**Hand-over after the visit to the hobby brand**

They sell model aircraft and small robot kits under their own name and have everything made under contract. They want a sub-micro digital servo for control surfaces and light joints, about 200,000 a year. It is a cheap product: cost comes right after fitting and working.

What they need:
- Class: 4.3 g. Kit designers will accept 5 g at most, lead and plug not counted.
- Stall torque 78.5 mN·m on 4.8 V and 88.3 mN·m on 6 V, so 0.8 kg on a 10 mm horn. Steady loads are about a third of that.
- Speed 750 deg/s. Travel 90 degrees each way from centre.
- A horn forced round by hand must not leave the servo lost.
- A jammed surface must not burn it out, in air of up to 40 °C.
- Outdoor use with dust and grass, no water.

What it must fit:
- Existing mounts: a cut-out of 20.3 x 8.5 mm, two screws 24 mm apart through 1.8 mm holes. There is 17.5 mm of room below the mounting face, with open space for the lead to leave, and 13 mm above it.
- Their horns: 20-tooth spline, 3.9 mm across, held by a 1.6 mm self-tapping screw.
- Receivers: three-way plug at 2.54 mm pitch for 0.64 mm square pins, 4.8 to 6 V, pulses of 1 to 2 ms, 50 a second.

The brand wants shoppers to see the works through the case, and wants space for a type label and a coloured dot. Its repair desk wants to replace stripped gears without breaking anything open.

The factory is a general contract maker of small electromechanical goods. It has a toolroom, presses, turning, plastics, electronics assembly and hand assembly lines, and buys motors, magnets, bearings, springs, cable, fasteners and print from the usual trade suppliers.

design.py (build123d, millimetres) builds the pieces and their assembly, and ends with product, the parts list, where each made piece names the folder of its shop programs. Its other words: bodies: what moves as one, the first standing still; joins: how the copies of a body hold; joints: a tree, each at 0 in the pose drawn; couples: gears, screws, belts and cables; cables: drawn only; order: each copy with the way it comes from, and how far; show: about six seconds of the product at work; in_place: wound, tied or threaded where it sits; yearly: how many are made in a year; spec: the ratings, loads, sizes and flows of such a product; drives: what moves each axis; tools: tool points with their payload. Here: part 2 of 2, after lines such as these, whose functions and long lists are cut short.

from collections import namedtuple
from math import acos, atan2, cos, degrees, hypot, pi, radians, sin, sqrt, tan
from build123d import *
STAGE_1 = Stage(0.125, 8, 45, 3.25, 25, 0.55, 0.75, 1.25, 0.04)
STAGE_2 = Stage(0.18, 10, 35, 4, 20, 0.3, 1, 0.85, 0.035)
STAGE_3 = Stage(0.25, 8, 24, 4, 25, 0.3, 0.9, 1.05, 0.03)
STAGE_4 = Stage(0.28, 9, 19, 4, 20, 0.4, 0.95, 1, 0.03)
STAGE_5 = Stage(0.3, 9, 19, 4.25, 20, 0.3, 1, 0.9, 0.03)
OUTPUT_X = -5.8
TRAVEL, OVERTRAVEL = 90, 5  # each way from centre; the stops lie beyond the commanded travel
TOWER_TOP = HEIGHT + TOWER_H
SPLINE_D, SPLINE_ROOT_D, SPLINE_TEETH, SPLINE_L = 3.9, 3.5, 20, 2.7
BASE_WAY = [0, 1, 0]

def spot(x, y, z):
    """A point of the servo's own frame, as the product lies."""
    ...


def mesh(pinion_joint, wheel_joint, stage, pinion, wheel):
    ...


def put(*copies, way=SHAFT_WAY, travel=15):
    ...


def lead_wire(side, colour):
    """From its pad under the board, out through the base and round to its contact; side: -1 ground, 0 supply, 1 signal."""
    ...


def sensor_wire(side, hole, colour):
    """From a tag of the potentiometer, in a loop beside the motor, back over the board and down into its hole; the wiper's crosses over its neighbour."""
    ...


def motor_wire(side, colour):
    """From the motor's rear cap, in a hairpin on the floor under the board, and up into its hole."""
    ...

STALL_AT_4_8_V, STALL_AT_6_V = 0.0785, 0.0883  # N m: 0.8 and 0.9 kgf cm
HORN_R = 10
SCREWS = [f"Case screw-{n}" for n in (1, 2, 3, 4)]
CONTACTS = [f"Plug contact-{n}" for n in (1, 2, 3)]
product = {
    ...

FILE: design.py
    "couples": [
        mesh("fourth gear", "output", STAGE_5, "Fourth gear-1", "Output gear-1"),
        mesh("third gear", "fourth gear", STAGE_4, "Third gear-1", "Fourth gear-1"),
        mesh("second gear", "third gear", STAGE_3, "Second gear-1", "Third gear-1"),
        mesh("first gear", "second gear", STAGE_2, "First gear-1", "Second gear-1"),
        mesh("rotor", "first gear", STAGE_1, "Motor pinion-1", "First gear-1"),
    ],
    # 263 : 1 at 68% on a motor that stalls at 0.45 mN m behind the bridge on 4.8 V gives 0.08 N m, and 60 degrees in 0.08 s
    # On 6 V the controller holds the current to 0.65 A, which is 0.089 N m: the gears never see the motor's full stall
    # Rated and peak are the stall torques on 4.8 and 6 V, as servos are sold
    "drives": [{"joint": "output", "by": ["Motor can-1", "Motor shaft-1"], "rated": STALL_AT_4_8_V, "peak": STALL_AT_6_V, "speed": 750}],
    # The load hangs in a hole of the user's horn, which sits on the spline and isn't drawn
    "tools": [{"on": "Output gear-1", "at": spot(OUTPUT_X - HORN_R, 0, TOWER_TOP + SPLINE_L), "payload_kg": 0.8}],
    # Servo rail: 4.8 to 6 V from the receiver, 0.75 A at most, by the red and black wires to J1; taking it away stops the drive
    # Logic rail: 3.3 V, 5 mA, from the regulator U2, for the controller U1, the bridge's logic and the potentiometer
    # Command: 1 to 2 ms pulses by the white wire to an input of U1
    # Motor: from the 1.8 A bridge U3, which U1 switches and which can't short the rail, by the red and blue wires from the pads M1
    # Overload: U1 reads the current on the shunt R3 and limits it by the duty; once the winding's loss, averaged over 20 s, passes 0.35 W, it folds the current back to that loss, which the case sheds under 80 C
    # Potentiometer: its ends on the logic rail and its wiper on U1's analogue input, by three wires to the pads RV1
    "cables": [
        lead_wire(-1, "black"), lead_wire(0, "#e8402a"), lead_wire(1, "white"),
        sensor_wire(1, 1, "black"), sensor_wire(0, -1, "white"), sensor_wire(-1, 0, "red"),
        motor_wire(1, "red"), motor_wire(-1, "blue"),
    ],
    "order": [
        {"put": ["Middle case-1"]},
        put("Gear pin A-1", "Gear pin B-1"),
        {"group": "motor", "steps": [{"put": ["Motor can-1", "Motor shaft-1"]}, put("Motor pinion-1", travel=4)]},
        put("@motor", way=BASE_WAY, travel=20),
        # The potentiometer goes in with its three wires on its tags
        put("Potentiometer body-1", "Potentiometer shaft-1", way=BASE_WAY, travel=25),
        # The teeth and pins are greased as the gears go on, and the potentiometer is centred before the last
        put("First gear-1"),
        put("Second gear-1"),
        put("Third gear-1"),
        put("Fourth gear-1"),
        put("Output gear-1"),
        # The bush lies in the mould first, and the cover is moulded round it
        {"group": "top cover", "steps": [{"put": ["Pin bush-1"]}, put("Top cover-1")]},
        put("@top cover"),
        # The lead is soldered on and the bead poured; beside the case the board takes the five flying leads, which fold in as it goes home
        {"group": "board", "steps": [{"put": ["Control board-1"]}, {"put": ["Strain relief bead-1"], "in_place": "poured"}]},
        put("@board", way=BASE_WAY, travel=10),
        put("Plug housing-1", *CONTACTS, way=[0, 0, 1]),
        put("Bottom cover-1", way=BASE_WAY),
        put(*SCREWS, way=BASE_WAY, travel=20),
        put("Label-1", way=[0, 0, 1], travel=5),
        put("Sticker-1", way=[1, 0, 0], travel=5),
    ],
    "show": [
        {"move": {"output": TRAVEL}, "seconds": 1.2},
        {"move": {"output": -TRAVEL}, "seconds": 2.4},
        {"move": {"output": TRAVEL / 2}, "seconds": 1.6},
        {"move": {"output": 0}, "seconds": 0.8},
    ],
    "spec": {"grams": 4.3, "volts": 6, "loads": [{"joint": "output", "newton_metres": STALL_AT_6_V}]},
}
